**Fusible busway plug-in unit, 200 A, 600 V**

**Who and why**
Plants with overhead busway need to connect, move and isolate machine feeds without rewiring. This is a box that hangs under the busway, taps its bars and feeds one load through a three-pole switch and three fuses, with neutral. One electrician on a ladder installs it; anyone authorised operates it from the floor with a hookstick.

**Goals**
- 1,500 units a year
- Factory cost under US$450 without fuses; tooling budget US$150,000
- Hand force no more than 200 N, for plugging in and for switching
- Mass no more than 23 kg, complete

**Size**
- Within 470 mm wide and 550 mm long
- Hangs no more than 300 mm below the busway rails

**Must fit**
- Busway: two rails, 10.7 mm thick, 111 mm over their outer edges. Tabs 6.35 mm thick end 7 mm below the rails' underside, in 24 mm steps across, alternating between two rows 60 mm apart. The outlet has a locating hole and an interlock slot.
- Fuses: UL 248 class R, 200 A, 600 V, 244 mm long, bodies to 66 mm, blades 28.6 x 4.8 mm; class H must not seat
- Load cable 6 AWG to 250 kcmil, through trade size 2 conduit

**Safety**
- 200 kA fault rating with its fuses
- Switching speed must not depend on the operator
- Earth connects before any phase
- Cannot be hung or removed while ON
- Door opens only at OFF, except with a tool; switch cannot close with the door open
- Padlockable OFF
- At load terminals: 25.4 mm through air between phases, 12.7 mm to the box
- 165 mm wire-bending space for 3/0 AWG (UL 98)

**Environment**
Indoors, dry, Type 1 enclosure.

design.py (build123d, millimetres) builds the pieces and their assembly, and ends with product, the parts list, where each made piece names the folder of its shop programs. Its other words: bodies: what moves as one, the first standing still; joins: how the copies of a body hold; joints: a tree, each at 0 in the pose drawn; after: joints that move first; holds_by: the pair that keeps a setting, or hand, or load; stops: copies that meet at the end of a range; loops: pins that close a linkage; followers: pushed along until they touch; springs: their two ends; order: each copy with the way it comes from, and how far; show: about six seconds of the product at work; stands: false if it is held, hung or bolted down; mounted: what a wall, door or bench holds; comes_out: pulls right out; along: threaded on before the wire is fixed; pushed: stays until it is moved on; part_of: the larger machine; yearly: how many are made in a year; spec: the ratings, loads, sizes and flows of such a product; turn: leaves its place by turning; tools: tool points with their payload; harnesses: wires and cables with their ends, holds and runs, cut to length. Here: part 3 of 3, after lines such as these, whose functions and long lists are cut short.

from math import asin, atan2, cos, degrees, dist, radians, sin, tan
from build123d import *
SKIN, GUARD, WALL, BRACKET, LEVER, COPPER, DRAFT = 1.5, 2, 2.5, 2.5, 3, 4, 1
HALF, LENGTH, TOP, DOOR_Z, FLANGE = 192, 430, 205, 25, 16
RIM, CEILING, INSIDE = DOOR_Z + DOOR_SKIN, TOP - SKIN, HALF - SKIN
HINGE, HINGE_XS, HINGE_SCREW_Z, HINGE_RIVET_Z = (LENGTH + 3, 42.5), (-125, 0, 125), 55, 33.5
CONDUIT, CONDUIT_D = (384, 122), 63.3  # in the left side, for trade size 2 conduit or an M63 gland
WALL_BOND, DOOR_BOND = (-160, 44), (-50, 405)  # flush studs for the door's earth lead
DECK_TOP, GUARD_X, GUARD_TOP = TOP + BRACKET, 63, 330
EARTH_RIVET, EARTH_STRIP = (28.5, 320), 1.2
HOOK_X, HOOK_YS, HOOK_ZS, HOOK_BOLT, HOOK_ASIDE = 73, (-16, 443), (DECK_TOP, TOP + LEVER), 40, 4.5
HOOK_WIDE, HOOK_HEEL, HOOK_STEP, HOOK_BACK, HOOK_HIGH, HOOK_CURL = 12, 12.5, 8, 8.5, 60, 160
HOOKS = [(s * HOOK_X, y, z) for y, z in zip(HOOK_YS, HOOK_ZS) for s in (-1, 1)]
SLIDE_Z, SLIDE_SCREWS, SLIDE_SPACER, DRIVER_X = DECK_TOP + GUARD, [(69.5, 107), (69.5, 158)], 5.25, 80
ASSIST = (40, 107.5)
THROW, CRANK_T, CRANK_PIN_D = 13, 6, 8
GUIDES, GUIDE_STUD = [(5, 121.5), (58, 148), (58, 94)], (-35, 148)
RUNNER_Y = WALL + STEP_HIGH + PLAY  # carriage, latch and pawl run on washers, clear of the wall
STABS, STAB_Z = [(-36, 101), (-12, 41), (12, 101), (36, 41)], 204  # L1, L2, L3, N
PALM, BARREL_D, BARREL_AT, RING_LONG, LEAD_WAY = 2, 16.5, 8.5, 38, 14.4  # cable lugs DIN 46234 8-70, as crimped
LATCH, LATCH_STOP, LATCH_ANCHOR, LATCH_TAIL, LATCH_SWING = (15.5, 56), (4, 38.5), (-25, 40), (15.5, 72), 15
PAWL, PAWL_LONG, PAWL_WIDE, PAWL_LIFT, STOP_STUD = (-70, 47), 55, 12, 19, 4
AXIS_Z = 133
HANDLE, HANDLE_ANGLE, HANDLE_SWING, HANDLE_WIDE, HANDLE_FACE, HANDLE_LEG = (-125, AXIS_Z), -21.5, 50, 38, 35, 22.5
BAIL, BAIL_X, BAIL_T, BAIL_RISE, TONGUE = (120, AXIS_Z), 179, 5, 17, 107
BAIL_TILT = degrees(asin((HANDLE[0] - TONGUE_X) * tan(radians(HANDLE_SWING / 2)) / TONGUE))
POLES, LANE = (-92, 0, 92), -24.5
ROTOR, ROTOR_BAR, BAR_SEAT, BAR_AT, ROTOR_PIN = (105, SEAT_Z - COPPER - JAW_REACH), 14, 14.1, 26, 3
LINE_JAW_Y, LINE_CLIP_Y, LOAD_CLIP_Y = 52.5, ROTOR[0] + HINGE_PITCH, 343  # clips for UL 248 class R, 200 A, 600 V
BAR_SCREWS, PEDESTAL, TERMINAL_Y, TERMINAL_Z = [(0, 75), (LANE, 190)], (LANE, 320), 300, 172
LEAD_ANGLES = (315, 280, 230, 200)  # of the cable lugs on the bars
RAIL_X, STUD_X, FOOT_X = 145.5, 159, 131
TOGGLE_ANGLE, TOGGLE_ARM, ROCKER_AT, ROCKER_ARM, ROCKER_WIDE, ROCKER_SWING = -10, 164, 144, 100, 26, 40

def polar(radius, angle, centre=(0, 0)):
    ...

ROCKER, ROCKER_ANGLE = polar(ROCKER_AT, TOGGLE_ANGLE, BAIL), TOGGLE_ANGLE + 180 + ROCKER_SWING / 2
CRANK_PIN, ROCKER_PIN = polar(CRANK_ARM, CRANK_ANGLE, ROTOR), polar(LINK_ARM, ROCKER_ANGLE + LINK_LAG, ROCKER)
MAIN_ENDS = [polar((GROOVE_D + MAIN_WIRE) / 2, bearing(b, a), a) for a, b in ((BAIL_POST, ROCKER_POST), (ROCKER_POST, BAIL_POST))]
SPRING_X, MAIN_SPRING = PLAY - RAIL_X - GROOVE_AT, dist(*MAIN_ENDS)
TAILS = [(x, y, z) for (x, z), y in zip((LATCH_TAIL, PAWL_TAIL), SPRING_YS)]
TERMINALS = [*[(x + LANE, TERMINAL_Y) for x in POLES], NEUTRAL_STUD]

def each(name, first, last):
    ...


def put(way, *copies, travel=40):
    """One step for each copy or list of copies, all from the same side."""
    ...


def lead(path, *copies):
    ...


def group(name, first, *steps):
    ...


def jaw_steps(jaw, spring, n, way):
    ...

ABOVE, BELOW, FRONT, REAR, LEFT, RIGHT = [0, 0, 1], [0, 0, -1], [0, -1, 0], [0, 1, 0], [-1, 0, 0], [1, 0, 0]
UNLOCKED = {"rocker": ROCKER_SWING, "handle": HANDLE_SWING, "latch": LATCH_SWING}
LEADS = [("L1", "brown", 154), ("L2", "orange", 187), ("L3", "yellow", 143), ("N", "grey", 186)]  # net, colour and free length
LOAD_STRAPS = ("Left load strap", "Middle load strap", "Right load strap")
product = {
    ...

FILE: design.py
    "joints": [
        # The handle carries the main spring past centre, and the spring throws the rocker before the handle's stroke ends
        {"name": "handle", "type": "hinge", "on": "frame", "moves": "handle", "at": [HANDLE[0], 0, AXIS_Z], "axis": FRONT, "range": [0, HANDLE_SWING],
         "after": {"rocker": ROCKER_SWING}, "holds_by": ["Bail-1", "Translator-1"]},  # the main spring is past centre at ON and at OFF
        {"name": "bail", "type": "hinge", "on": "frame", "moves": "bail", "at": [0, *BAIL], "axis": RIGHT, "range": [0, 2 * BAIL_TILT]},
        {"name": "slide", "type": "slide", "on": "frame", "moves": "slide", "at": [*SLIDE_SCREWS[0], TOP], "axis": FRONT},
        {"name": "rocker", "type": "hinge", "on": "frame", "moves": "rocker", "at": [-RAIL_X, *ROCKER], "axis": LEFT, "range": [0, ROCKER_SWING]},
        {"name": "link", "type": "hinge", "on": "rocker", "moves": "link", "at": [LEVER - RAIL_X, *ROCKER_PIN], "axis": RIGHT},
        {"name": "rotor", "type": "hinge", "on": "frame", "moves": "rotor", "at": [0, *ROTOR], "axis": RIGHT},
        {"name": "assist", "type": "hinge", "on": "frame", "moves": "crank", "at": [ASSIST[0], 0, ASSIST[1]], "axis": FRONT, "range": [0, 180],
         "holds_by": ["Wave washer-1", "Assist pointer-1"]},
        {"name": "stabs", "type": "slide", "on": "frame", "moves": "carriage", "at": [GUIDES[0][0], RUNNER_Y, GUIDES[0][1]], "axis": BELOW},
        {"name": "latch", "type": "hinge", "on": "frame", "moves": "latch", "at": [LATCH[0], RUNNER_Y, LATCH[1]], "axis": REAR, "range": [0, LATCH_SWING]},
        {"name": "pawl", "type": "hinge", "on": "frame", "moves": "pawl", "at": [PAWL[0], RUNNER_Y, PAWL[1]], "axis": FRONT, "range": [0, PAWL_LIFT]},
        {"name": "door", "type": "hinge", "on": "frame", "moves": "door", "at": [0, *HINGE], "axis": RIGHT, "range": [0, 120], "holds_by": "hand",
         "after": UNLOCKED},
        # A loosened hook also rocks on its heel, to suit the rail's thickness
        *[joint for n, (x, y, z) in enumerate(HOOKS, 1) for joint in (
            {"name": f"hook {n}", "type": "slide", "on": "frame", "moves": f"hook {n}", "at": [x, y, TOP], "axis": RIGHT if x > 0 else LEFT,
             "range": [-HOOK_ASIDE, HOOK_ASIDE], "after": {f"hook bolt {n}": 90}, "holds_by": [f"Hook bolt-{n}", "Front hanger-1" if y < 0 else "Rear hanger-1"]},
            {"name": f"hook bolt {n}", "type": "screw", "on": f"hook {n}", "moves": f"hook bolt {n}", "at": [x, y, z + HOOK_STEP], "axis": BELOW,
             "pitch": 1, "range": [0, 360 * (TOP + HOOK_BOLT - z - HOOK_STEP)], "comes_out": True})],
        # Two clips hold each fuse; once free of them it comes on out of the box
        *[{"name": f"fuse {n}", "type": "slide", "on": "frame", "moves": f"fuse {n}", "at": [x, LINE_CLIP_Y, ROTOR[1]], "axis": BELOW, "range": [0, 28],
           "comes_out": True, "after": {**UNLOCKED, "door": 90}, "holds_by": [f"Jaw-{n + 6}", f"Fuse-{n}"]} for n, x in enumerate(POLES, 1)],
    ],
    "followers": [{"joint": "bail", "between": ["Bail-1", "Translator-1"], "pushed": True},
                  {"joint": "slide", "between": ["Slide driver-1", "Bail-1"], "pushed": True},
                  {"joint": "pawl", "between": ["Pawl-1", "Door catch-1"], "toward": 1}],
    "loops": [
        {"between": ["link", "rotor"], "at": [LEVER - RAIL_X, *CRANK_PIN], "axis": RIGHT},
        {"between": ["carriage", "crank"], "type": "slot", "at": [ASSIST[0], RUNNER_Y + LEVER / 2, ASSIST[1] + THROW], "axis": FRONT, "along": RIGHT},
    ],
    "stops": [
        *[{"joint": "handle", "at": at, "between": ["Translator-1", "Handle stop-1"]} for at in (0, HANDLE_SWING)],
        *[{"joint": "rocker", "at": at, "between": ["Post-2", "Left rail-1"]} for at in (0, ROCKER_SWING)],
        *[{"joint": "assist", "at": at, "between": ["Crank pin-1", "Line end wall-1"]} for at in (0, 180)],
        *[{"joint": "latch", "at": at, "between": ["Latch-1", "Latch stop-1"]} for at in (0, LATCH_SWING)],
        {"joint": "pawl", "at": PAWL_LIFT, "between": ["Pawl-1", "Stop stud-1"]},
        *[{"joint": "bail", "at": at, "between": ["Bail-1", "Stop bracket-1"]} for at in (0, 2 * BAIL_TILT)],
        {"joint": "door", "at": 0, "between": ["Door-1", "Body-1"]},
    ],
    "springs": [  # their hooks swivel on the posts
        {"copy": "Main spring-1", "from": ["bail", [SPRING_X, *MAIN_ENDS[0]]], "to": ["rocker", [SPRING_X, *MAIN_ENDS[1]]]},
        *[{"copy": f"Latch spring-{n}", "from": ["frame", [LATCH_ANCHOR[0], tail[1], LATCH_ANCHOR[1]]], "to": [body, list(tail)]}
          for n, (body, tail) in enumerate(zip(("latch", "pawl"), TAILS), 1)],
    ],
    "order": [
        {"put": ["Body-1"]},
        *put(ABOVE, each("Rail stud", 1, 6), "Stop stud-2"), *put(BELOW, each("Deck nut", 1, 6), "Lug-4", "Lug screw-5"), *put(ABOVE, "Earth screw-1"),
        group("hub 1", "Hub-1", *put(FRONT, each("Peg", 1, 2))),  # flush on an anvil
        *[group(f"hub {n + 1}", f"Side hub-{n}", *put(way, each("Short peg", 2 * n - 1, 2 * n)))
          for n, way in enumerate((RIGHT, LEFT), 1)],  # pressed to a stop, a pointer's thickness proud
        *put(LEFT, "@hub 2"), *put(RIGHT, "@hub 3", "Hub washer-2", "Pointer-1"), *put(LEFT, "Hub washer-3", "Pointer-2"),
        group("bail", "Bail-1", *put(RIGHT, "Post-1")),
        *put(BELOW, "@bail", travel=150), *put(LEFT, each("Hub screw", 3, 4)), *put(RIGHT, each("Hub screw", 5, 6)),

        group("rotor crank", "Rotor crank-1", *put(LEFT, "Pivot stud-4")),
        group("rotor", "Rotor bar-1", *put(LEFT, "Blade-2", "Blade-1", "@rotor crank", travel=160), *put(RIGHT, "Blade-3", "Rotor crank-2", travel=70),
              *put(ABOVE, each("Rotor pin", 1, 8))),
        group("left rail", "Left rail-1", *put(LEFT, ["Pivot stud-1", "Pivot stud-3"]),
              group("rocker", "Rocker-1", *put(LEFT, "Post-2", "Pivot stud-5")), *put(RIGHT, "@rocker", "Bush-7", "Pivot nut-3")),
        group("right rail", "Right rail-1", *put(RIGHT, "Pivot stud-2")),
        *[step for n, (strap, terminal) in enumerate(zip(LOAD_STRAPS, ("Lug-1", "Lug-2", "Tall lug-1")), 1) for step in (
            group(f"line bar {n}", f"Line bar-{n}", *put(BELOW, f"Terminal stud-{n}"), *jaw_steps(f"Jaw-{n}", f"Jaw spring-{n}", n, FRONT)),
            group(f"hinge {n}", f"Hinge strap-{n}", *jaw_steps(f"Jaw-{n + 3}", f"Jaw spring-{n + 3}", n + 3, FRONT),
                  *jaw_steps(f"Jaw-{n + 6}", f"Clip spring-{n}", n + 6, REAR)),
            group(f"clip {n}", f"Rejection clip-{n}", *put(LEFT, f"Rejection pin-{n}")),
            group(f"load {n}", f"{strap}-1", *jaw_steps(f"@clip {n}", f"Clip spring-{n + 3}", n + 9, FRONT), *put(BELOW, terminal, f"Lug screw-{n}"),
                  *put(ABOVE, each("Conical washer", 2 * n + 11, 2 * n + 12), each("Lug bolt", 2 * n - 1, 2 * n))),
            group(f"chute {n}", f"Arc chute-{n}", *put(FRONT, each("Splitter", 4 * n - 3, 4 * n))))],
        group("neutral", "Neutral bar-1", *put(BELOW, "Terminal stud-4")),
        group("load base", "Load base-1", *put(BELOW, "@load 1", "@load 2", "@load 3", each("Strap screw", 7, 12), travel=70)),
        group("switch", "Line base-1", *put(BELOW, "@hinge 1", "@hinge 2", "@hinge 3", each("Strap screw", 1, 6)),
              *put(ABOVE, "@line bar 1", "@line bar 2", "@line bar 3", "Barrier-1", "@neutral", each("Bar screw", 1, 11), travel=50),
              *put(BELOW, "@chute 1", "@chute 2", "@chute 3", each("Chute screw", 1, 6), "@rotor", travel=90),
              *put(LEFT, "@left rail"), *put(RIGHT, "@right rail"), *put(BELOW, "@load base", each("Base screw", 1, 7), travel=90),
              *lead([[0, 0, 10], [-30, 0, 0]], each("Base nut", 1, 3)), *put(ABOVE, each("Base nut", 4, 7)),
              *put(RIGHT, "Lug-3", "Lug screw-4"), *put(LEFT, each("Conical washer", 19, 20), each("Lug bolt", 7, 8), travel=20),
              *put(RIGHT, "Link-1", ["Bush-5", "Bush-8", "Bush-9"], ["Pivot nut-1", "Pivot nut-4", "Pivot nut-5"], travel=20),
              *put(LEFT, "Bush-6", "Pivot nut-2", travel=20),
              *put(ABOVE, each("Cable lug", 5, 8), each("Terminal washer", 5, 8), each("Terminal nut", 1, 4))),  # the leads, torqued on the bench
        *lead([[0, 0, -15], [6, 0, 0], [0, 0, -180]], "@switch"), *put(BELOW, each("Rail nut", 1, 6), "Main spring-1", "Stop bracket-1"),
        *put(RIGHT, each("Stop rivet", 1, 2)),

        group("assist", "Assist cover-1", *put(FRONT, "Wave washer-1", "Assist pointer-1", "Assist shaft-1"), *put(ABOVE, "Shaft clip-1", travel=16),
              group("crank", "Assist crank-1", *put(REAR, "Crank pin-1")), *put(REAR, "@crank")),
        group("latch", "Latch-1", *put(FRONT, "Latch screw-2"), *put(REAR, "Latch nut-4")),
        group("pawl", "Pawl-1", *put(FRONT, "Latch screw-3"), *put(REAR, "Latch nut-6")),
        group("carriage", "Carriage-1", *put(BELOW, each("Clinch nut", 3, 6))),
        group("line end", "Line end wall-1", *put(FRONT, [*each("Pivot stud", 6, 7), "Stop stud-1"]),
              *put(REAR, "Lock tab-1", each("Thick washer", 1, 6), "Latch washer-1", "@carriage", "@latch", "@pawl",
                   each("Bush", 1, 4) + each("Bush", 10, 11), each("Pivot nut", 6, 7)),
              *put(FRONT, each("Tab rivet", 1, 2), each("Guide rivet", 1, 3), each("Thick washer", 7, 8), "@assist",
                   ["Long guide rivet-1", "Step rivet-1", *each("Cover rivet", 1, 4)], ["Latch screw-1", "Anchor screw-1", "Stop screw-1"]),
              *put(REAR, "Latch stop-1", each("Latch nut", 1, 2), "Latch spring-1", "Latch spring-2", ["Latch nut-3", "Latch nut-5", "Latch nut-7"],
                   "Handle stop-1", "Stop nut-1", "@hub 1", "Translator-1", each("Hub screw", 1, 2)),
              *put(FRONT, "Hub washer-1", "Lock plate-1")),
        *lead([[0, -9, 0], [14, 0, -13], [0, -110, 0]], "@line end"), *put(FRONT, each("Wall screw", 1, 6), each("Assist screw", 1, 2)),

        *[group(f"stab {n}", f"Stab finger-{n}", *put(FRONT, f"Stab nut-{n}"), *put(BELOW, f"Cable lug-{n}", f"Terminal washer-{n}"),
                *put(FRONT, f"Stab spring-{n}"), *put(BELOW, f"Terminal bolt-{n}")) for n in range(1, 5)],  # on the leads' ends, drawn up through the opening
        *put(ABOVE, "Stab cover-1", *[f"@stab {n}" for n in range(1, 5)], "Stab base-1", each("Stab base screw", 1, 4), travel=90),

        *[group(f"guard {n}", guard, {"put": [f"Earth spring-{n}"], "path": [[-19 * s, 0, -16]],
                                      "turn": {"at": [s * GUARD_X, 0, EARTH_RIVET[1] - 7], "axis": [0, s, 0], "angle": 50}},
                *put([s, 0, 0], f"Earth rivet-{n}")) for n, guard, s in ((1, "Left guard-1", -1), (2, "Right guard-1", 1))],
        *[group(f"hook {n}", f"Hook-{n}", *put(ABOVE, f"Hook nut-{n}")) for n in range(1, 5)],
        group("slide", "Interlock slide-1", *put(ABOVE, each("Clinch nut", 1, 2))),
        group("deck", "Deck-1", *put(FRONT, "Front hanger-1"), *put(ABOVE, each("Hanger nut", 1, 2)), *put(REAR, each("Hanger screw", 1, 2)),
              *put(ABOVE, "Locator-1", "@guard 1", "@guard 2", each("Slide spacer", 1, 2), "@slide", "@hook 1", "@hook 2", travel=70),
              *put(BELOW, "Locator screw-1", "Slide driver-1", ["Long slide screw-1", "Short slide screw-1"], each("Hook bolt", 1, 2), travel=45)),
        *lead([[0, 0.8, 4], [0, 0, 70]], "@deck"), *put(ABOVE, each("Deck screw", 1, 6)),

        group("load end", "Load end wall-1", *put(FRONT, each("Hinge nut", 1, 3)),
              *put(REAR, "Earth stud-1", "Rear hanger-1", each("Hanger screw", 3, 4)), *put(FRONT, each("Hanger nut", 3, 4)),
              *put(ABOVE, "@hook 3", "@hook 4", travel=70), *put(BELOW, each("Hook bolt", 3, 4), travel=45)),
        *put(REAR, "@load end", each("Wall screw", 7, 12)), *put(RIGHT, "Side cover-1", each("Cover screw", 1, 4)), *put(LEFT, "Conduit plug-1"),
        *put(BELOW, each("Fuse", 1, 3), travel=110),
        group("catch", "Door catch-1", *put(ABOVE, each("Catch nut", 1, 2))),
        group("door", "Door-1", *put(ABOVE, "@catch"), *put(BELOW, each("Catch screw", 1, 2), "Earth stud-2"), *put(ABOVE, "Earth nut-2"),
              *put(REAR, ["Door hinge leaf-1", "Wall hinge leaf-1"], each("Hinge rivet", 1, 3))),
        *put(FRONT, "Earth nut-1", travel=20),  # it goes on over the earth lead once the door hangs
        *put(BELOW, "@door", travel=70), *put(REAR, each("Hinge screw", 1, 3)),  # it is hung open, at OFF, and swung shut
        *put(FRONT, "Handle-1", "Handle washer-1", "Handle screw-1", "Notice-1", "Warning-1"),
    ],
    "harnesses": [
        {"name": "Door earth", "after": "Earth stud-2",
         "ends": {"wall": {"on": "Earth stud-1", "by": "ring M5", "at": [WALL_BOND[0], LENGTH - WALL, WALL_BOND[1]], "out": RIGHT, "row": FRONT},
                  "door": {"on": "Earth stud-2", "by": "ring M5", "at": [*DOOR_BOND, RIM], "out": LEFT, "row": ABOVE}},
         "runs": [["wall", 140, "door"]], "wires": [["PE", "wall.1", "door.1", "6 mm2 silicone flex 600 V green-yellow"]]},
        *[{"name": f"Lead {net}", "after": f"@stab {n}",
           "ends": {"stab": {"on": f"Stab finger-{n}", "drawn": f"Cable lug-{n}", "by": "ring M8", "at": [x, y + RING_LONG, STAB_Z - BARREL_AT], "out": REAR},
                    "bar": {"on": f"Terminal stud-{n}", "drawn": f"Cable lug-{n + 4}", "by": "ring M8",
                            "at": [*polar(RING_LONG, angle, stud), TERMINAL_Z + BARREL_AT], "out": [*polar(1, angle), 0]}},
           "runs": [["stab", long, "bar"]], "wires": [[net, "stab.1", "bar.1", f"70 mm2 silicone flex 600 V {colour}", 200]]}
          for n, ((x, y), stud, angle, (net, colour, long)) in enumerate(zip(STABS, TERMINALS, LEAD_ANGLES, LEADS), 1)],
    ],
    "show": [
        {"move": {"handle": 36}, "seconds": 0.6}, {"move": {"handle": HANDLE_SWING, "rocker": ROCKER_SWING}, "seconds": 0.2},
        {"move": {"assist": 180}, "seconds": 0.8},
        {"move": {"latch": LATCH_SWING}, "seconds": 0.2}, {"move": {"door": 90}, "seconds": 1.2},
        {"move": {"door": 0}, "seconds": 1}, {"move": {"latch": 0}, "seconds": 0.2},
        {"move": {"assist": 0}, "seconds": 0.8},
        {"move": {"handle": 17}, "seconds": 0.6}, {"move": {"handle": 0, "rocker": 0}, "seconds": 0.2},
    ],
    "stands": False,
    "mounted": ["Front hanger-1", "Rear hanger-1"],
    "part_of": "plug-in busway",
    "spec": {
        "volts": 600, "amps": 200, "hz": 60, "ka": 200, "watts_lost": 110, "ip": "IP20", "grams": 22800,
        "mates": [["Body-1", "gland hole M63", [-HALF, *CONDUIT], LEFT], ["Terminal stud-1", "stud M8"], ["Rejection clip-1", "class R clips, 200 A 600 V"],
                  ["Stab finger-1", "busway outlet with projecting tabs"], ["Front hanger-1", "busway housing rail"]],
        "swap": {"pull": BELOW, "grip": "Body-1", "release": "assist", "live": False, "tools": True},  # at OFF, with the hooks loosened
        "work": [{"drive": "assist", "by": "hand", "out": "stabs", "travel": 2 * THROW}],
    },
}
